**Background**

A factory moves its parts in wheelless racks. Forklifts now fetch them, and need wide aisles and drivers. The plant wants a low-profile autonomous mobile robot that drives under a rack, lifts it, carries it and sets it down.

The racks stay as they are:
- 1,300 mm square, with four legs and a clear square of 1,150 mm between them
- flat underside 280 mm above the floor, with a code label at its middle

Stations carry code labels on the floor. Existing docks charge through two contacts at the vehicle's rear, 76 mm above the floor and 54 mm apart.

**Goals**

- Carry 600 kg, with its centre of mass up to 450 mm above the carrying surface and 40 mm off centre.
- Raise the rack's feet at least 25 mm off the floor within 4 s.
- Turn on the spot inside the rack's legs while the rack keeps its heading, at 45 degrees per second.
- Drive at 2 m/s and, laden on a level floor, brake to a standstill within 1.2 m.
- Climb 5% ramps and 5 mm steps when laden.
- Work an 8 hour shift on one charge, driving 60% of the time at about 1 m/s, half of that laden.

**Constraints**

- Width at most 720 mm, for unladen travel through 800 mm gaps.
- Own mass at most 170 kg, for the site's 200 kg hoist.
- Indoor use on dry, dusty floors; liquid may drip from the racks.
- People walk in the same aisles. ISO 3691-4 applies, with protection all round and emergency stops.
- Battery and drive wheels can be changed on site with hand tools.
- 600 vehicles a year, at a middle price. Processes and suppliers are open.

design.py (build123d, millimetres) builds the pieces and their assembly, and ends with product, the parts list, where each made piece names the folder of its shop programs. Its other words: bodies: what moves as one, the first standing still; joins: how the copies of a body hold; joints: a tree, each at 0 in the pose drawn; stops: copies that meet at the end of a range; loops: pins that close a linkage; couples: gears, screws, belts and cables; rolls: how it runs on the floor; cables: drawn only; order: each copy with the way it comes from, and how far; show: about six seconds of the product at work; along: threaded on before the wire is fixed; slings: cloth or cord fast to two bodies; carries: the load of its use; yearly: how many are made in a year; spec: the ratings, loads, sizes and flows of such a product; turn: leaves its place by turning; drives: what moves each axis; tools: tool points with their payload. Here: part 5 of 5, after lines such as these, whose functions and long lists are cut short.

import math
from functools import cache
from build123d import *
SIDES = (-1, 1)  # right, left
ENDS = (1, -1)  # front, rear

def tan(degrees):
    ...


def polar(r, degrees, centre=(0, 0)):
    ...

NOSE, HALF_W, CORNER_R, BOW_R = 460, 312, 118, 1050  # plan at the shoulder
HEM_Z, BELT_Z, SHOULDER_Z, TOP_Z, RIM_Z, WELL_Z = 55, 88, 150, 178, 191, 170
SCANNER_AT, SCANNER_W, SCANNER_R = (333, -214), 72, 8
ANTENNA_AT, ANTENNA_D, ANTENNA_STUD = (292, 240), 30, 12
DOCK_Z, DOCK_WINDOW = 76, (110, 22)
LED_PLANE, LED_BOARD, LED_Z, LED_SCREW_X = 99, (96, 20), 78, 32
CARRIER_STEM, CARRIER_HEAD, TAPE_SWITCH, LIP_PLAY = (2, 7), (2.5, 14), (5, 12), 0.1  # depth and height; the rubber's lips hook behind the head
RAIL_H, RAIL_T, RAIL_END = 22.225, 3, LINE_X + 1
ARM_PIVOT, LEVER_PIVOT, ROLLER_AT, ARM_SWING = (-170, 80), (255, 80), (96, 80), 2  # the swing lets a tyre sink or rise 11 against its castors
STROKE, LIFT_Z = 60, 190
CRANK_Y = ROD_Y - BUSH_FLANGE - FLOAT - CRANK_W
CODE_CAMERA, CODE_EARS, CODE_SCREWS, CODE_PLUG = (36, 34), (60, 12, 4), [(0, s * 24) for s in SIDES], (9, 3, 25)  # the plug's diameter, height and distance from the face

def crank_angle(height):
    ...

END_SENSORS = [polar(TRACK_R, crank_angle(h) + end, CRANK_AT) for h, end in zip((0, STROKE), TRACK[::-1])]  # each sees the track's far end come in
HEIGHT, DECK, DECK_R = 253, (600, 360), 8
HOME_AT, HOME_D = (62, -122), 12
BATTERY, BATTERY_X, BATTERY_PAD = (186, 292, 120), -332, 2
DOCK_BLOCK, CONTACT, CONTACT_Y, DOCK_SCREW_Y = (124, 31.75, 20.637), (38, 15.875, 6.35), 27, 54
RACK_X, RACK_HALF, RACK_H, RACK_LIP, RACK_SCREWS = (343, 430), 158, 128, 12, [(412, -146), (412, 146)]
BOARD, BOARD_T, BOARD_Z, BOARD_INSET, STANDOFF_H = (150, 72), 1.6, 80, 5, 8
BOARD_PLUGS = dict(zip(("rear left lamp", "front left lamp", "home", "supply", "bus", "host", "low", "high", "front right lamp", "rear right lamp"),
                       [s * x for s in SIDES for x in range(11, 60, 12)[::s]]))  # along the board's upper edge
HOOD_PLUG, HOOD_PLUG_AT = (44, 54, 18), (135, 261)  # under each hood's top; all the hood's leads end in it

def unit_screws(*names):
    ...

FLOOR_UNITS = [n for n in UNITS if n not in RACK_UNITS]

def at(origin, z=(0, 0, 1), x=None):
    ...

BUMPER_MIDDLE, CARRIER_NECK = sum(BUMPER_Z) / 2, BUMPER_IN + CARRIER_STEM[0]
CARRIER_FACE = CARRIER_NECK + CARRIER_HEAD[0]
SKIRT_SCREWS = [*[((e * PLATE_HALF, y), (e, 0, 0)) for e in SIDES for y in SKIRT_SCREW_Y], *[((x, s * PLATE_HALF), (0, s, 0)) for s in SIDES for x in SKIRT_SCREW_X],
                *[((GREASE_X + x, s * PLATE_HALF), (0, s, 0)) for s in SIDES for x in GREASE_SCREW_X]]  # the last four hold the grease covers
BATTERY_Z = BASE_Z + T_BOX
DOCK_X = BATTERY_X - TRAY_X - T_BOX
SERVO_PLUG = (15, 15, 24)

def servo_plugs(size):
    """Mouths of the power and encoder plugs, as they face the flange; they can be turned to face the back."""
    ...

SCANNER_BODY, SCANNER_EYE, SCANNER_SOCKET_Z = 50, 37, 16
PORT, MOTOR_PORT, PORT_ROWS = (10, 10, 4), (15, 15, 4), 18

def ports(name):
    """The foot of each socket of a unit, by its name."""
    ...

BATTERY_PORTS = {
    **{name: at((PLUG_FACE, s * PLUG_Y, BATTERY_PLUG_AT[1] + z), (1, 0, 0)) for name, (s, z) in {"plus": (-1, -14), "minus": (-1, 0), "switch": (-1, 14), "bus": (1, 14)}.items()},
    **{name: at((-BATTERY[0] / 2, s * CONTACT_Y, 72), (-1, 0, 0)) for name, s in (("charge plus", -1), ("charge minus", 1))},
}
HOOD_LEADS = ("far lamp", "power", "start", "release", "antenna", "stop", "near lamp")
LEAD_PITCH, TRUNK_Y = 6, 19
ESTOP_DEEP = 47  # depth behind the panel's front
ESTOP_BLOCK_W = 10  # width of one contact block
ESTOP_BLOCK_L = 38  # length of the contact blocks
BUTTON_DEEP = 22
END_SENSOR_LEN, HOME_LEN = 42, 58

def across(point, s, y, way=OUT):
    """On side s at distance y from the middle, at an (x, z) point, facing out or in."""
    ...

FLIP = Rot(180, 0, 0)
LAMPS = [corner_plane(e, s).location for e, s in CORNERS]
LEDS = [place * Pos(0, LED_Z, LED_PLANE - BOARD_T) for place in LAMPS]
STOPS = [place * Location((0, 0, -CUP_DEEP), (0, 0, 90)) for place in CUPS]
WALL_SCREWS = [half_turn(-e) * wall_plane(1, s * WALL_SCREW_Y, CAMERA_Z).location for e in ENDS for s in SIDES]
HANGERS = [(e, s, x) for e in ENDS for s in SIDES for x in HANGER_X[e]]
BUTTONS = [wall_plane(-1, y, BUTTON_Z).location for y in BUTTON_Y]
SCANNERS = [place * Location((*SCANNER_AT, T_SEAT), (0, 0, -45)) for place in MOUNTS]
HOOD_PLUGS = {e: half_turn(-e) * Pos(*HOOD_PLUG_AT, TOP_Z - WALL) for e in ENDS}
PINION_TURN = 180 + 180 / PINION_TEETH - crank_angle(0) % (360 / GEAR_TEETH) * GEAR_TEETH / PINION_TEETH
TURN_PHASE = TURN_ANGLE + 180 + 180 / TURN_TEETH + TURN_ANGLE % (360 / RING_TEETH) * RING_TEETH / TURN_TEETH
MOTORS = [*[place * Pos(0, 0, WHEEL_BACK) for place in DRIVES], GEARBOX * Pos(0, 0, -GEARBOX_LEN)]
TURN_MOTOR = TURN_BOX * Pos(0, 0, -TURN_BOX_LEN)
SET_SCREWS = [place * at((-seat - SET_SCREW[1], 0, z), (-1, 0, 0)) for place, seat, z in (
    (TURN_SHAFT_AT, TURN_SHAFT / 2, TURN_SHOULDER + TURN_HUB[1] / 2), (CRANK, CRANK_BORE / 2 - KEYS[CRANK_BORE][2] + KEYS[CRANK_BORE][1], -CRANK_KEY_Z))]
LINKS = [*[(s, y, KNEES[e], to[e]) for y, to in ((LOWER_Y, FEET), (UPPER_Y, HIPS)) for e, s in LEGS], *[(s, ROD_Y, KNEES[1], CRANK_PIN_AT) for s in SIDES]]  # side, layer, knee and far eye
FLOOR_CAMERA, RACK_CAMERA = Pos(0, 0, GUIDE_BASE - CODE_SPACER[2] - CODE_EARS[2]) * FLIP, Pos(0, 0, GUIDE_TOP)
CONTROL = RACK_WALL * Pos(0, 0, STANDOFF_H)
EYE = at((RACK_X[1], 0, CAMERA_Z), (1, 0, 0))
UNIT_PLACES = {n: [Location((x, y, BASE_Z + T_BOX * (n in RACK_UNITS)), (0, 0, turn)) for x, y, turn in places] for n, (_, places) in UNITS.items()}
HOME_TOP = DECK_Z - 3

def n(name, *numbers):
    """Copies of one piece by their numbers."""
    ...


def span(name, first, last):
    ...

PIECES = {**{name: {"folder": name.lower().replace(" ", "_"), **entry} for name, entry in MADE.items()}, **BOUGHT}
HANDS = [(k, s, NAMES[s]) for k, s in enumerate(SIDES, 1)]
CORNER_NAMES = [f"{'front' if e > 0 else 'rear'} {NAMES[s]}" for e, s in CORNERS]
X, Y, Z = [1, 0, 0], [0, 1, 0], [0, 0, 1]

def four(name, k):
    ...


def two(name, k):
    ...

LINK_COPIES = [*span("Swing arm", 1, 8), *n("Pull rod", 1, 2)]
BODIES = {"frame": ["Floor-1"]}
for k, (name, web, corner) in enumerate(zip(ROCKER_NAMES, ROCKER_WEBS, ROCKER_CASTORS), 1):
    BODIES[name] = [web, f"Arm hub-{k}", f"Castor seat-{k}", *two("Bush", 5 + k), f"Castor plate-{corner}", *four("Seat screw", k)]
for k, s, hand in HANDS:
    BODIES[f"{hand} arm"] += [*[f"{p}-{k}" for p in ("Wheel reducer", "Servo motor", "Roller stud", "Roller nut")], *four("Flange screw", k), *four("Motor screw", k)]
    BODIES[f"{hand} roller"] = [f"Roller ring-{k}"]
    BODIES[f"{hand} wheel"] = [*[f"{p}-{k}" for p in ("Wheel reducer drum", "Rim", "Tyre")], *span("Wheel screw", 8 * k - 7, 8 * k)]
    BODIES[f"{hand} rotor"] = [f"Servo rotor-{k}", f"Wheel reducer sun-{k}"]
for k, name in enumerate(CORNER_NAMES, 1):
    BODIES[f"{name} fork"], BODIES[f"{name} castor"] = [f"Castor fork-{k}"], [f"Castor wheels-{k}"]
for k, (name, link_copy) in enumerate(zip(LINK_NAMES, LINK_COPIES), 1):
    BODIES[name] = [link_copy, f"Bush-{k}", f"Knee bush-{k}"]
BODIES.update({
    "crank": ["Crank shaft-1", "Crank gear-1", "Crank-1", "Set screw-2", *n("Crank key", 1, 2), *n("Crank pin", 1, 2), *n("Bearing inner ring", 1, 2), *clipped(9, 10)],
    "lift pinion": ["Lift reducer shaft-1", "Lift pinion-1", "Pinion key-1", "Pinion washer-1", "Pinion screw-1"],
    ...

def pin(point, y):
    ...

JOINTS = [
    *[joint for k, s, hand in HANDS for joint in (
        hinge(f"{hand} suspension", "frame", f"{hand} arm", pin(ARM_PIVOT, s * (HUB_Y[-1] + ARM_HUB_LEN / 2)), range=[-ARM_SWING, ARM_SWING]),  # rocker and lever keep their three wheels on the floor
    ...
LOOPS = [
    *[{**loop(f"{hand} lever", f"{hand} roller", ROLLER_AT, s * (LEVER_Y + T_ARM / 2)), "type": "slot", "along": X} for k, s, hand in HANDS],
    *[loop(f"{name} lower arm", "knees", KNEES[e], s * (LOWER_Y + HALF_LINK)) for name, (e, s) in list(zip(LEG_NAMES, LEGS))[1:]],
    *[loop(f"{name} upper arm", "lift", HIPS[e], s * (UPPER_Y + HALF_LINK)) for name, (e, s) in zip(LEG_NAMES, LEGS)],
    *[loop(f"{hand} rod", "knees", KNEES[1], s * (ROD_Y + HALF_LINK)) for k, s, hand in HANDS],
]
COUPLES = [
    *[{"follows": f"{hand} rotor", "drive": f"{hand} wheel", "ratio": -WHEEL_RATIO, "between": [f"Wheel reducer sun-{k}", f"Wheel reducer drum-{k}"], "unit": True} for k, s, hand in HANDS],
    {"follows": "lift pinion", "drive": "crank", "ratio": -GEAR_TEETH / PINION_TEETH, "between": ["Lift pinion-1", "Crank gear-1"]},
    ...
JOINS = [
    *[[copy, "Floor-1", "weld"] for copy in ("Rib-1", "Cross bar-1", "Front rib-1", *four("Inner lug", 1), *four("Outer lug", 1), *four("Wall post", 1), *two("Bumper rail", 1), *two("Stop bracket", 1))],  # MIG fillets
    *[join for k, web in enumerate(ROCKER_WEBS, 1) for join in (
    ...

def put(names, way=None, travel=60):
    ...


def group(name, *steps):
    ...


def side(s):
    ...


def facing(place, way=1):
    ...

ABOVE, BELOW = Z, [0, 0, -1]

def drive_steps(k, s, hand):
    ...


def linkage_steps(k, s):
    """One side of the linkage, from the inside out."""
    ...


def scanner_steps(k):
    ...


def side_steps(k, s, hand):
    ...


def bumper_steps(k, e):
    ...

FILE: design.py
def hood_steps(k, e):
    name, lamps, stop = ("front", "rear")[k - 1], [(2 * k - 2, f"Lens right-{k}"), (2 * k - 1, f"Lens left-{k}")], STOPS[k - 1]
    steps = [put(f"{name.title()} hood-1")]
    for j, lens_copy in lamps:
        steps += [put(copy, facing(LAMPS[j], -1), 40) for copy in (lens_copy, f"LED board-{j + 1}", two("Lamp screw", j + 1))]
    steps += [put(f"Stop cup-{k}", facing(stop), 40), put([f"Stop button body-{k}", f"Stop button head-{k}"], facing(stop)),
              put(f"Stop button nut-{k}", facing(stop, -1), 20), put(f"Stop button contacts-{k}", facing(stop, -1), 20),
              put(f"Antenna-{k}", ABOVE, 20), put(f"Thin nut-{k + 2}", BELOW, 15), put(f"Hood plug-{k}", BELOW, 40)]
    for j, place in enumerate(BUTTONS * (e < 0), 1):
        steps += [put(f"Push button-{j}", facing(place), 30), put(f"Push button nut-{j}", facing(place, -1), 30)]
    steps += [put([f"Hanger-{j}" for j, hanger in enumerate(HANGERS, 1) if hanger[:2] == (e, s)], side(-s), 30) for s in SIDES]
    steps += [put(two("Seam seal", 1), BELOW, 40)] * (e > 0)
    walls = [(j, facing(WALL_SCREWS[j - 1])) for j in (2 * k - 1, 2 * k)]
    return [group(f"{name} hood", *steps), *[put(f"Wall pad-{j}", way, 20) for j, way in walls], put(f"@{name} hood", ABOVE, 220),
            put(four("Hood washer", k), ABOVE, 20), put(four("Hood screw", k), ABOVE, 20), *[put(f"Wall screw-{j}", way, 20) for j, way in walls]]


FLOOR_UNIT_SCREWS = len(unit_screws(*FLOOR_UNITS))
ORDER = [
    put("Floor-1"), *[put(four(piece, 1), ABOVE, 100) for piece in ("Inner lug", "Outer lug")], put(["Rib-1", "Cross bar-1", "Front rib-1"], ABOVE, 100),
    put(two("Bumper rail", 1), ABOVE, 100), put(four("Wall post", 1) + two("Stop bracket", 1), ABOVE, 120),
    put(n("Dowel", 1, 2), ABOVE, 20), put(four("Bump stop", 1), ABOVE, 20),
    *[step for hand in HANDS for step in drive_steps(*hand)],
    put([*n("Servo amplifier", 1, 2), *n("Brake resistor", 1, 2), *n("Harness block", 1, 2), *[f"{name}-1" for name in ("Converter", "Radio", "Contactor", "Fuse box", "Speaker")]], ABOVE, 150),
    put(span("Floor screw", 1, FLOOR_UNIT_SCREWS), ABOVE, 15),
    group("guide", put("Guide block-1"), put(two("Guide bush", 1), ABOVE, 40), put(two("Guide bush", 2), BELOW, 40),
          put(two("Camera spacer", 1), BELOW, 30), put("Code camera-1", BELOW), put(two("Floor camera screw", 1), BELOW, 40),
          *[step for k, s, hand in HANDS for step in (put(f"Gusset {hand}-1", side(s)), put(four("Guide screw", k), side(s)))]),
    group("yoke", put("Guide yoke-1"), put(two("Guide rod", 1), ABOVE, 150), put(two("Top shaft", 1), BELOW, 30), put(four("Yoke screw", 1), ABOVE, 20),
          put("Code camera-2", BELOW), put(two("Rack camera screw", 1), BELOW, 40)),
    group("crank shaft", put("Crank shaft-1"), *[put(f"Bearing inner ring-{k}", side(s)) for k, s, hand in HANDS]),
    group("plain cheek", put("Plain cheek-1"), put("Bearing outer ring-2", side(-1), 25)),
    group("knees", put(["Front knee shaft-1", "Rear knee shaft-1"]), *[put(f"Tie link-{k}", side(s), 80) for k, s, hand in HANDS]),
    *[group(f"link {k}", put(link_copy), put([f"Bush-{k}", f"Knee bush-{k}"], side(-s), 20)) for k, (link_copy, (s, *_)) in enumerate(zip(LINK_COPIES, LINKS), 1)],
    group("lift", put("Drive cheek-1"), put("Bearing outer ring-1", side(1), 25), put("Stop pin-1", side(1), 35), put(n("End sensor", 1, 2), side(1)), put(n("End sensor nut", 1, 2), side(1)),
          put(["Lift reducer-1", "Lift reducer shaft-1", "Lift reducer sun-1"], side(1), 70), put(four("Cheek screw", 1), side(-1)),
          put("@guide", side(1)), put(span("Gusset screw", 1, 6), side(-1)), put(n("Pivot shaft", 1, 2), side(1)), put("@crank shaft", side(1)),
          put("@plain cheek", side(1), 70), put(span("Gusset screw", 7, 12), side(1)),
          put(n("Crank key", 1, 2), pin(polar(-1, crank_angle(0)), 0), 10), put("Pinion key-1", pin(polar(1, PINION_TURN), 0), 10),
          put("Crank gear-1", side(-1)), put("Crank-1", side(1)), put("Set screw-2", facing(SET_SCREWS[1]), 12), *[put(f"Crank pin-{k}", side(s)) for k, s, hand in HANDS],
          put(["Servo motor-3", "Servo rotor-3"], side(1), 80), put(four("Motor screw", 3), side(1), 160),
          put("Lift pinion-1", side(-1)), put("Pinion washer-1", side(-1)), put("Pinion screw-1", side(-1)),
          put("@knees", ABOVE, 100), put("@yoke", ABOVE, 130), *[step for k, s, hand in HANDS for step in linkage_steps(k, s)]),
    put("@lift", ABOVE, 200), put(span("Foot screw", 1, 10), BELOW, 25),
    group("charge block", put("Charge block-1"), put(n("Charge contact", 1, 2), [-1, 0, 0]), put(four("Contact screw", 1), [-1, 0, 0])),
    group("battery tray", put("Battery tray-1"), put(two("Clinch nut", 3), X, 10), put("@charge block", [-1, 0, 0]), put(n("Dock washer", 1, 2), [-1, 0, 0]), put(n("Dock screw", 1, 2), [-1, 0, 0])),
    put("@battery tray", ABOVE, 150),
    group("rack", put("Electrics rack-1"), put(span("Standoff", 1, 6), X, 15), put("Control board-1", [-1, 0, 0], 30), put(span("Board screw", 1, 6), [-1, 0, 0], 15),
          put("Depth camera-1", X), put(n("Sensor screw", 1, 2), [-1, 0, 0], 15)),
    put("@rack", ABOVE, 150), put(["Computer-1", "Safety controller-1"], ABOVE, 150), put(four("Stack screw", 2), ABOVE, 15),
    put(span("Floor screw", FLOOR_UNIT_SCREWS + 1, FLOOR_UNIT_SCREWS + len(RACK_SCREWS)), ABOVE, 15),
    *[step for k in (1, 2) for step in (
        group(f"bridge {k}", put(f"Bridge-{k}"), put(four("Hood nut", k), BELOW, 10), *[put(f"Clinch nut-{2 * k - 2 + j}", side(-s), 10) for j, s, hand in HANDS]), put(f"@bridge {k}", ABOVE, 150))],
    put(span("Stack screw", 9, 16), ABOVE, 15),
    *[step for k, s, hand in HANDS for step in (put(f"Cable duct-{k}", ABOVE), put(n("Duct screw", k, k + 2), side(s), 12))],
    group("slewing ring", put("Ring gear-1"), put(["Slewing outer ring-1", "Slewing inner ring-1"], BELOW), put(span("Outer ring screw", 1, 6), BELOW)),
    group("bellows", put("Hatch frame-1"), put(two("Drain tube", 1), BELOW, 20), put("Hatch gasket-1", ABOVE, 20), put(span("Hood spacer", 1, 8), ABOVE, 20), put("Bellows-1", ABOVE, 20), put("Bellows flange-1", ABOVE, 20)),
    group("turntable", put("Lift plate-1"), put(span("Dowel", 3, 5), ABOVE, 20), put("Camera glass-1", ABOVE, 20), put("@bellows", BELOW, 30), put(four("Bellows screw", 1), BELOW, 15),
          put(["Turn reducer-1", "Turn reducer shaft-1", "Wave generator-1"], BELOW, 70), put(four("Reducer screw", 1), ABOVE),
          put(["Turn motor-1", "Turn rotor-1"], BELOW), put(four("Turn motor screw", 1), BELOW, 120),
          put("Turn key-1", list(polar(1, TURN_PHASE)) + [0], 10), put("Turn pinion-1", ABOVE), put("Set screw-1", list(polar(-1, TURN_PHASE)) + [0], 12),
          put("Thin nut-1", ABOVE), put("Home sensor-1", ABOVE, 70), put("Thin nut-2", BELOW, 20),
          put("Bearing shim-1", ABOVE), put("@slewing ring", ABOVE), put(span("Inner ring screw", 1, 12), BELOW)),
    put("@turntable", ABOVE, 170), put(span("Plate screw", 1, 8), ABOVE),  # the rods' pilots bring its holes over the top shafts' taps
    group("skirt", put("Skirt lid-1"), put("Front skirt-1", X), put("Rear skirt-1", [-1, 0, 0])), put("@skirt", ABOVE),
    *[put(f"Grease cover-{k}", side(s), 30) for k, s, hand in HANDS],
    *[put(two("Skirt screw", k), SKIRT_SCREWS[2 * k - 1][1], 15) for k in range(1, 7)],
    group("battery strap", put("Battery strap-1"), put("Battery pad-1", BELOW, 130)),
    put("Battery-1", ABOVE, 150), put("@battery strap", ABOVE, 150), put(four("Stack screw", 1), ABOVE, 20),
    *[step for k in (1, 2) for step in scanner_steps(k)],
    *[step for k, e in enumerate(ENDS, 1) for step in bumper_steps(k, e)],
    *[step for hand in HANDS for step in side_steps(*hand)],
    *[step for k, e in enumerate(ENDS, 1) for step in hood_steps(k, e)],
    group("deck", put("Deck-1"), put(n("Deck bar", 1, 2), BELOW), put(four("Bar screw", 1), ABOVE)),
    put("Gear guard-1", ABOVE), put("@deck", ABOVE), put(span("Deck screw", 1, 6), ABOVE),
]

# ---------------------------------------------------------------- cables
RED, BLACK, ORANGE, GREEN, GREY_LEAD, YELLOW, VIOLET, BLUE = (f"{colour} rubber" for colour in ("#c02020", "black", "#e87010", "#2a9040", "grey", "#e0c020", "#7040a0", "#2860b0"))
BEND = 3.2  # radius, in diameters
BOARD_PLUG_IN, BOARD_PLUG_H, LED_PLUG = 6, 3, (0, LED_BOARD[1] / 2 - 3, -3)  # where the wires are crimped in their plugs


def socket(unit, port, copy=0):
    return UNIT_PLACES[unit][copy] * Pos(ports(unit)[port]) * Pos(0, 0, PORT[2])


def amplifier(s, port):
    return socket("amplifier", port, SIDES.index(s))


def battery(port):
    return Pos(BATTERY_X, 0, BATTERY_Z) * BATTERY_PORTS[port] * Pos(0, 0, PORT[2])


def board(plug):
    return CONTROL * at((BOARD_PLUGS[plug], BOARD[1] / 2 - BOARD_PLUG_IN, BOARD_T + BOARD_PLUG_H), (0, 1, 0))


def harness(end, port):
    return socket("harness", port, ENDS.index(end))


def hood_socket(end, name):
    return HOOD_PLUGS[end] * at((HOOD_PLUG[0] / 2, LEAD_PITCH * (HOOD_LEADS.index(name) - len(HOOD_LEADS) // 2), -HOOD_PLUG[2] / 2), (1, 0, 0))


def hood_loop(end):
    return HOOD_PLUGS[end] * at((HOOD_PLUG[0] / 2 - 4, TRUNK_Y, -HOOD_PLUG[2] - 7), (1, 0, 0))


def motor_plug(place, size, k):
    return place * Pos(servo_plugs(size)[k])


def behind(place, depth):
    return place * Pos(0, 0, -depth) * FLIP


def lift_plug(k):
    return behind(motor_plug(MOTORS[2], 80, k), SERVO_PLUG[2])


def turn_plug(k, way):
    """The turn motor's angled plugs face sideways."""
    x, y, z = servo_plugs(60)[k]
    return TURN_MOTOR * at(Vector(x, y - 0.5, z - SERVO_PLUG[2] / 2) + Vector(way) * SERVO_PLUG[0] / 2, way)


def code_plug(camera):
    return camera * at((-CODE_CAMERA[0] / 2 - CODE_PLUG[1], 0, -CODE_PLUG[2]), (-1, 0, 0))


def lamp(k):
    return LEDS[k] * at(LED_PLUG, (0, 1, 0))


def scanner(k):
    return SCANNERS[k] * at((-SCANNER_W / 2 - 1, 0, SCANNER_SOCKET_Z), (-1, 0, 0))


def stop_button(k):
    return STOPS[k] * at((ESTOP_BLOCK_W / 2, 6 - ESTOP_BLOCK_L / 2, 8 - ESTOP_DEEP), (0, -1, 0))


def edge_switch(end):
    return at((end * (RAIL_END + 2), end * (HALF_W + CARRIER_FACE + TAPE_SWITCH[0] / 2), BUMPER_MIDDLE), (-end, 0, 0))


def contact(s):
    return Pos(DOCK_X - DOCK_BLOCK[2] - CONTACT[2] / 2, s * CONTACT_Y, DOCK_Z + CONTACT[1] / 2)


def antenna(end):
    return behind(Pos(end * ANTENNA_AT[0], end * ANTENNA_AT[1], TOP_Z), ANTENNA_STUD)


def lead(d, finish, start, end, *way):
    """A cable from one socket to another, rounded at each corner of its way. A body's name among the corners: the cable moves with it up to there, and hangs free between the two corners beside it."""
    moving = next((k for k, corner in enumerate(way) if isinstance(corner, str)), 0)
    points = [start.position, *[Vector(corner) for corner in way if not isinstance(corner, str)], end.position]
    runs = [(b - a).normalized() for a, b in zip(points, points[1:])]
    body = lambda k: way[moving] if moving and k <= moving else "frame"
    through = [(body(0), points[0], runs[0])]
    for k, (corner, before, after) in enumerate(zip(points[1:], runs, runs[1:]), 1):
        tangent = BEND * d * tan(before.get_angle(after) / 2)
        if not moving or k != moving + 1:
            through.append((body(k), corner - before * tangent, before))
        if k != moving:
            through.append((body(k), corner + after * tangent, after))
    through.append(("frame", points[-1], runs[-1]))
    return {"d": d, "finish": finish, "through": [[name, list(point), list(run)] for name, point, run in through]}


# Rails
#   48 V, 60 A (91 A for the 1 s of a laden start): battery > its plug, which is the isolator > slow 60 A fuse > contactor > both amplifiers, 6 mm2 singles; the returns meet on the fuse box's bar.
#     The contactor closes once its precharge relay has filled the amplifiers. Each amplifier's chopper has a brake resistor of its own, and together they hold the common bus under 58 V:
#     2 x 58 x 58 / 2 ohm takes 3.4 kW, and a laden stop from 2 m/s begins at 3.0 kW before losses (1.5 kJ in all).
#   48 V, 20 A: charge contacts > the battery's fused charge port, which its protection board switches on only at the dock.
#   48 V, 10 A: fuse box > converter, ahead of the contactor, two cores of 1.5 mm2.
#   24 V, 10 A: converter > computer (1.5 A with its cameras), safety controller (3 A at most, with scanners, coil and all four brakes), control board (0.3 A with lamps and sensors), radio (0.2 A); each is fused.
#   A shift: the 24 V loads take 85 W on average, as each brake draws only while its axis moves. Driving 60 % of the time at 1 m/s, half of it laden, takes 55 W, and starts and lifts 15 W.
#     These 155 W empty nine tenths of the 1440 Wh in 8.3 h.
# Drives, each with a screened motor cable (three phases, earth and the brake) and an encoder cable.
#   Right amplifier: right wheel (20 A, 60 A peak, 2.5 mm2) and turn (6 A, 18 A peak, 0.75 mm2). Left amplifier: left wheel and lift (as the right wheel).
#   The control board commands both over CAN, and reads the battery at the end of the same bus.
# Safety controller: both stop buttons (two channels each), both edge switches, both scanners, the start and brake release buttons and both wheels' speed and direction come in.
#   It picks the scanners' fields by that speed, trips on overspeed, and passes the scans to the computer. Laden, the robot stops from 2 m/s in 1.0 m at 2 m/s2.
#   A trip first brakes with the motors (safe stop 1), then takes their torque off and sets the brakes; stop buttons and edges drop the contactor too.
#   The torque-off cables also bring the 24 V for the amplifiers' logic and the brakes, so the wheels can be freed with the contactor open.
# Computer: depth camera, floor camera and rack camera (each fed by its own cable), radio with two antennas, speaker, and the RS-232 host link to the control board.
# Control board: four lamps, the lift's two end sensors and the deck's home sensor. The power button switches the battery's protection board.
# The four cables to the lift are anchored on the frame at half the stroke or higher, so they are never stretched beyond their length with the deck down; the turn motor's two hang in wide bows, to the rear bridge's leg and the inner lug.
# Each hood is wired on the bench to its own plug. A slack loop joins that to a harness block on the floor, and is plugged in with the hood held 150 above its place.
# The cables are tied to the hoods, ducts, bridges and floor, with edge strip where they cross sheet; ties and strip are left out
CABLES = [
    # Hoods
    lead(4, YELLOW, stop_button(0), hood_socket(1, "stop"), (298, 252, 128), (298, 252, 148), (298, 273, 166)),  # front stop button
    lead(3, BLACK, antenna(1), hood_socket(1, "antenna"), (292, 240, 155), (292, 256, 155), (292, 267, 166)),  # front antenna
    lead(4, GREY_LEAD, lamp(1), hood_socket(1, "near lamp"), (388, 261, 166), (370, 279, 166)),  # front left lamp
    lead(4, GREY_LEAD, lamp(0), hood_socket(1, "far lamp"), (388, -261, 168), (388, 92, 168), (237, 243, 166)),  # front right lamp
    lead(4, YELLOW, stop_button(1), hood_socket(-1, "stop"), (-298, -252, 128), (-298, -252, 148), (-298, -273, 166)),  # rear stop button
    lead(3, BLACK, antenna(-1), hood_socket(-1, "antenna"), (-292, -240, 155), (-292, -256, 155), (-292, -267, 166)),  # rear antenna
    lead(4, GREY_LEAD, lamp(3), hood_socket(-1, "near lamp"), (-388, -261, 166), (-370, -279, 166)),  # rear right lamp
    lead(3, GREY_LEAD, behind(BUTTONS[0], BUTTON_DEEP), hood_socket(-1, "power"), (-428, -44, 123), (-428, -225, 123), (-428, -225, 143), (-405, -225, 166), (-274, -225, 166), (-250, -249, 166)),  # power button
    lead(3, GREY_LEAD, behind(BUTTONS[1], BUTTON_DEEP), hood_socket(-1, "start"), (-429, 0, 123), (-429, 0, 144), (-429, -208, 144), (-417, -220, 144), (-417, -220, 166), (-382, -255, 166)),  # start button
    lead(3, GREY_LEAD, behind(BUTTONS[2], BUTTON_DEEP), hood_socket(-1, "release"), (-428, 44, 123), (-428, 44, 149), (-428, -233, 149), (-411, -233, 166), (-383, -261, 166)),  # brake release button
    lead(4, GREY_LEAD, lamp(2), hood_socket(-1, "far lamp"), (-388, 261, 165), (-388, 163, 165), (-378, 153, 165), (-378, -217, 165), (-270, -217, 166), (-244, -243, 166)),  # rear left lamp
    lead(8, BLACK, hood_loop(1), harness(1, "hood"), (210, 280, 150), (210, 213, 150), (74, 213, 150), (74, 213, 112), (74, 178, 80)),  # front hood's loop
    lead(8, BLACK, hood_loop(-1), harness(-1, "hood"), (-236, -280, 150), (-236, -227, 150), (56, -213, 150), (56, -213, 112), (56, -178, 80)),  # rear hood's loop
    # Motors
    lead(11, ORANGE, motor_plug(MOTORS[0], 80, 1), amplifier(-1, "second motor"), (13, -125, 125), (26, -147, 127), "right arm", (78, -160, 129), (139, -160, 129)),  # right wheel motor

    lead(5, GREEN, motor_plug(MOTORS[0], 80, 0), amplifier(-1, "second encoder"), (-13, -124, 125), "right arm", (44, -178, 129), (68, -178, 129), (86, -160, 110), (112, -160, 110)),  # right wheel encoder
    lead(11, ORANGE, motor_plug(MOTORS[1], 80, 0), amplifier(1, "first motor"), (13, 125, 125), (26, 147, 127), "left arm", (78, 160, 129), (139, 160, 129)),  # left wheel motor
    lead(5, GREEN, motor_plug(MOTORS[1], 80, 1), amplifier(1, "first encoder"), (-13, 124, 125), "left arm", (44, 178, 129), (68, 178, 129), (86, 160, 110), (112, 160, 110)),  # left wheel encoder
    lead(11, ORANGE, lift_plug(0), amplifier(1, "second motor"), (277, 232, 146), (167, 232, 129), (167, 160, 129)),  # lift motor
    lead(5, GREEN, lift_plug(1), amplifier(1, "second encoder"), (303, 204, 146), (303, 204, 114), (194, 204, 114), (194, 160, 114)),  # lift encoder
    lead(8, ORANGE, turn_plug(1, X), amplifier(-1, "first motor"), (-108, -144, 57), "lift", (-224, -180, 97), (-266, -180, 91), (-266, -190, 159), (167, -160, 159)),  # turn motor
    lead(5, GREEN, turn_plug(0, Y), amplifier(-1, "first encoder"), (-71, -163, 57), "lift", (-150, -206, 96), (-174, -200, 98), (-174, -202, 132), (194, -202, 132), (194, -160, 132)),  # turn encoder
    # 48 V
    lead(5, RED, contact(-1), battery("charge plus"), (-453, -27, 107)),  # charge plus
    lead(5, BLACK, contact(1), battery("charge minus"), (-453, 27, 107)),  # charge minus
    lead(5, RED, battery("plus"), socket("fuses", "plus"), (-222, -148, 109)),  # battery plus
    lead(5, BLACK, battery("minus"), socket("fuses", "minus"), (-204, -148, 123)),  # battery minus
    lead(5, RED, socket("fuses", "main"), socket("contactor", "in"), (-222, -117, 141), (-222, 120, 141)),  # fused plus
    lead(5, RED, socket("contactor", "right"), amplifier(-1, "plus"), (-204, 120, 156), (-204, -140, 156), (-174, -140, 132), (-174, -188, 132), (155, -188, 132), (190, -196, 132)),  # right amplifier plus
    lead(5, BLACK, socket("fuses", "right return"), amplifier(-1, "minus"), (-204, -130, 132), (-185, -195, 132), (153, -196, 132)),  # right amplifier minus
    lead(5, RED, socket("contactor", "left"), amplifier(1, "plus"), (-204, 140, 132), (-185, 196, 132), (116, 196, 132)),  # left amplifier plus
    lead(5, BLACK, socket("fuses", "left return"), amplifier(1, "minus"), (-204, -117, 88), (-213, -117, 98), (-213, -117, 153), (-213, 128, 153), (-174, 128, 132), (-174, 189, 132), (118, 189, 132), (153, 196, 132)),  # left amplifier minus
    lead(5, RED, socket("fuses", "converter"), socket("converter", "in"), (-222, -130, 147), (-222, 144, 147), (-132, 144, 147)),  # converter input
    lead(5, RED, amplifier(-1, "resistor"), socket("resistor", "in"), (116, -196, 115), (169, -262, 115)),  # right brake resistor
    lead(5, RED, amplifier(1, "resistor"), socket("resistor", "in", 1), (190, 196, 112), (169, 262, 112)),  # left brake resistor
    # 24 V
    lead(4, RED, socket("converter", "computer"), socket("computer", "supply"), (-150, 162, 158), (-150, 198, 158), (290, 198, 158), (392, 198, 150), (392, -100, 150), (381, -120, 150)),  # computer supply
    lead(4, RED, socket("converter", "safety"), socket("safety", "supply"), (-150, 185, 100), (-150, 211, 126), (-150, 211, 158), (381, 211, 158), (381, 59, 158)),  # safety supply
    lead(3, RED, socket("converter", "board"), board("supply"), (-150, 139, 158), (-135, 191, 158), (278, 191, 158), (278, 7, 158), (401, 7, 158), (401, 7, 127), (417, 23, 127)),  # board supply
    lead(3, RED, socket("converter", "radio"), socket("radio", "supply"), (-132, 180, 96), (-70, 144, 96)),  # radio supply
    # Safety
    lead(5, YELLOW, scanner(0), socket("safety", "front scanner"), (295, -176, 146), (319, -152, 146), (319, 74, 146), (381, 74, 146)),  # front scanner
    lead(5, YELLOW, scanner(1), socket("safety", "rear scanner"), (-299, 180, 140), (-272, 180, 167), (-252, 180, 147), (265, 180, 149), (265, 130, 149), (265, 110, 149), (363, 110, 149), (363, 130, 128)),  # rear scanner
    lead(4, YELLOW, socket("safety", "right off"), amplifier(-1, "torque off"), (363, 46, 128), (343, 26, 128), (343, 14, 116), (343, -187, 112), (190, -187, 112), (167, -178, 112)),  # right torque off
    lead(4, YELLOW, socket("safety", "left off"), amplifier(1, "torque off"), (363, 113, 133), (319, 113, 133), (319, 187, 133), (215, 187, 119), (158, 187, 119), (139, 178, 119)),  # left torque off
    lead(3, YELLOW, socket("safety", "right speed"), amplifier(-1, "speed"), (363, 63, 123), (335, 63, 123), (335, -171, 123), (290, -171, 105), (155, -171, 105), (139, -178, 105)),  # right wheel's speed
    lead(3, YELLOW, socket("safety", "left speed"), amplifier(1, "speed"), (363, 96, 123), (335, 96, 123), (335, 178, 123), (167, 178, 118)),  # left wheel's speed
    lead(3, YELLOW, socket("safety", "coil"), socket("contactor", "coil"), (381, 102, 143), (265, 102, 143), (265, 188, 141), (-244, 188, 141), (-244, 160, 120), (-222, 140, 120)),  # contactor coil
    lead(4, YELLOW, harness(1, "safety"), socket("safety", "front hood"), (74, 193, 70), (102, 187, 99), (381, 187, 99), (381, 187, 135), (381, 117, 135)),  # front stop circuit
    lead(4, YELLOW, harness(-1, "safety"), socket("safety", "rear hood"), (56, -193, 76), (92, -204, 76), (92, -135, 76), (342, -135, 81), (342, 88, 81), (342, 88, 138), (381, 88, 138)),  # rear stop circuit, start and brake release
    lead(3, YELLOW, edge_switch(1), socket("safety", "front edge"), (300, 316, 42), (300, 291, 42), (300, 291, 129), (282, 258, 129), (381, 150, 124), (381, 131, 124)),  # front edge
    lead(3, YELLOW, edge_switch(-1), socket("safety", "rear edge"), (-300, -316, 42), (-300, -291, 42), (-300, -291, 129), (-278, -262, 132), (-278, -180, 142), (296, -180, 151), (312, 80, 151), (363, 80, 151)),  # rear edge
    # Buses, cameras and antennas
    lead(4, BLUE, code_plug(RACK_CAMERA), socket("computer", "rack camera"), (-35, 0, 140), (-35, 0, 177), (-35, 130, 177), (62, 130, 177), (62, 130, 100), (78, 130, 100), "lift", (205, 130, 130), (235, 130, 130), (235, 113, 147), (235, -51, 147), (307, -51, 147), (319, -51, 135), (363, -51, 135)),  # rack camera
    lead(4, BLUE, code_plug(FLOOR_CAMERA), socket("computer", "floor camera"), (-35, 0, 117), (-35, 0, 91), (-52, 60, 91), (-52, 138, 91), (-52, 138, 158), (-52, 177, 158), (264, 177, 158), (264, -86, 158), (363, -86, 158)),  # floor camera
    lead(4, BLUE, behind(EYE, 0), socket("computer", "depth camera"), (396, 0, 130), (381, -15, 135)),  # depth camera
    lead(4, VIOLET, board("bus"), amplifier(-1, "bus in"), (417, 11, 134), (417, -161, 134), (279, -161, 134), (262, -178, 120), (194, -178, 120)),  # drive bus
    lead(4, VIOLET, amplifier(-1, "bus out"), amplifier(1, "bus in"), (112, -178, 106), (132, -187, 106), (336, -187, 106), (336, 187, 106), (132, 187, 106), (112, 178, 106)),  # bus link
    lead(4, VIOLET, amplifier(1, "bus out"), battery("bus"), (194, 178, 106), (214, 156, 106), (214, 156, 145), (-170, 156, 145), (-225, 152, 137)),  # battery bus
    lead(4, BLUE, socket("safety", "computer"), socket("computer", "safety"), (381, 45, 149), (381, -50, 149)),  # safety network
    lead(4, BLUE, socket("radio", "network"), socket("computer", "radio"), (-70, 180, 105), (-70, 148, 105), (-70, 148, 158), (-70, 184, 158), (271, 184, 158), (271, -16, 158), (363, -16, 158)),  # radio network
    lead(3, BLUE, board("host"), socket("computer", "host"), (417, -11, 130), (417, -86, 130), (381, -86, 130)),  # host link
    lead(3, BLACK, harness(1, "antenna"), socket("radio", "front antenna"), (74, 163, 90), (47, 163, 90), (47, 203, 90), (47, 203, 132), (-88, 203, 132), (-88, 203, 95), (-88, 180, 95)),  # front antenna feed
    lead(3, BLACK, harness(-1, "antenna"), socket("radio", "rear antenna"), (56, -163, 80), (56, -139, 104), (56, -139, 149), (-160, -162, 149), (-189, -150, 149), (-189, -150, 61), (-189, 120, 61), (-189, 120, 84), (-88, 120, 84), (-88, 144, 84)),  # rear antenna feed
    # Sensors, lamps and speaker
    lead(3, GREY_LEAD, behind(Pos(*HOME_AT, HOME_TOP), HOME_LEN), board("home"), (62, -122, 174), (62, -130, 154), (62, -130, 100), (74, -130, 100), "lift", (205, -130, 130), (407, -130, 130), (417, -130, 140), (417, 35, 140)),  # home sensor
    lead(3, GREY_LEAD, behind(across(END_SENSORS[0], -1, CRANK_Y - 1), END_SENSOR_LEN), board("low"), (242, -19, 72), (242, -19, 148), (306, -19, 148), (327, -19, 127), (417, -23, 127)),  # low sensor
    lead(3, GREY_LEAD, behind(across(END_SENSORS[1], -1, CRANK_Y - 1), END_SENSOR_LEN), board("high"), (223, -21, 141), (235, -21, 153), (351, -21, 156), (351, -21, 138), (351, -35, 124), (417, -35, 124)),  # high sensor
    lead(3, GREY_LEAD, harness(1, "right lamp"), board("front right lamp"), (56, 178, 94), (100, 171, 94), (412, 171, 94), (401, -63, 99), (401, -63, 128), (417, -47, 128)),  # front right lamp feed
    lead(3, GREY_LEAD, harness(1, "left lamp"), board("front left lamp"), (56, 193, 99), (100, 171, 99), (401, 171, 99), (401, 63, 99), (401, 63, 133), (417, 47, 133)),  # front left lamp feed
    lead(3, GREY_LEAD, harness(-1, "right lamp"), board("rear right lamp"), (74, -178, 94), (108, -144, 94), (401, -144, 94), (401, -75, 94), (401, -75, 128), (417, -59, 128)),  # rear right lamp feed
    lead(3, GREY_LEAD, harness(-1, "left lamp"), board("rear left lamp"), (74, -193, 99), (112, -140, 99), (410, -140, 99), (401, 43, 88), (401, 43, 129), (417, 59, 129)),  # rear left lamp feed
    lead(3, GREY_LEAD, harness(-1, "power"), battery("switch"), (74, -163, 88), (74, -146, 105), (74, -146, 144), (-60, -156, 144), (-205, -156, 144), (-228, -152, 137)),  # battery switch
    lead(3, GREY_LEAD, socket("speaker", "in"), socket("computer", "speaker"), (303, -128, 105), (333, -120, 136), (363, -120, 136)),  # speaker
]

product = {
    "name": "Low-profile lifting AMR, 600 kg",
    "yearly": 600,
    "pieces": PIECES, "bodies": BODIES, "joins": JOINS, "joints": JOINTS, "loops": LOOPS, "couples": COUPLES, "order": ORDER, "cables": CABLES,
    "stops": [  # the controller halts the lift at its end sensors, just short of these
        {"joint": "lift", "at": 0, "between": ["Guide yoke-1", "Guide block-1"]}, {"joint": "lift", "at": STROKE, "between": ["Stop pin-1", "Crank gear-1"]},
        *[{"joint": f"{hand} suspension", "at": e * ARM_SWING, "between": [f"Drive arm-{k}", stop]} for k, s, hand in HANDS for e, stop in zip(ENDS, two("Bump stop", k))],
    ],
    "slings": [["Bellows-1", "frame", "lift"]],
    "rolls": {"along": X, "wheels": [*[[f"{hand} wheel", f"Tyre-{k}"] for k, s, hand in HANDS], *[[f"{name} castor", f"Castor wheels-{k}"] for k, name in enumerate(CORNER_NAMES, 1)]]},
    "drives": [
        *[{"joint": f"{hand} wheel", "by": [f"Servo motor-{k}", f"Servo rotor-{k}"], "rated": 27, "peak": 70, "speed": 1500, "brake": True} for k, s, hand in HANDS],  # 2.39 N m x 12 x 0.95; 2.0 m/s
        {"joint": "lift", "by": ["Servo motor-3", "Servo rotor-3"], "rated": 7900, "peak": 10000, "speed": 20, "brake": True},  # 2.39 N m x 164 x 0.92, at the crank's worst place and less the bushes' friction
        {"joint": "turn", "by": ["Turn motor-1", "Turn rotor-1"], "rated": 120, "peak": 190, "speed": 45, "brake": True},  # 0.64 N m x 285 x 0.67
    ],
    "tools": [{"on": "Deck-1", "at": [0, 0, HEIGHT], "payload_kg": 600}],
    "carries": [{"on": ["Deck-1"], "newtons": 5900}],
    "show": [{"move": {"roll": 500}, "seconds": 1.5}, {"light": True, "seconds": 0.3}, {"move": {"lift": STROKE}, "seconds": 1.5}, {"move": {"turn": 90}, "seconds": 1.5},
             {"move": {"roll": 0}, "seconds": 1.2}, {"move": {"turn": 0}, "seconds": 1}, {"move": {"lift": 0}, "seconds": 1}],
    "spec": {"size": [940, 650, 253], "grams": 150000, "volts": 48, "run_hours": 8},
}
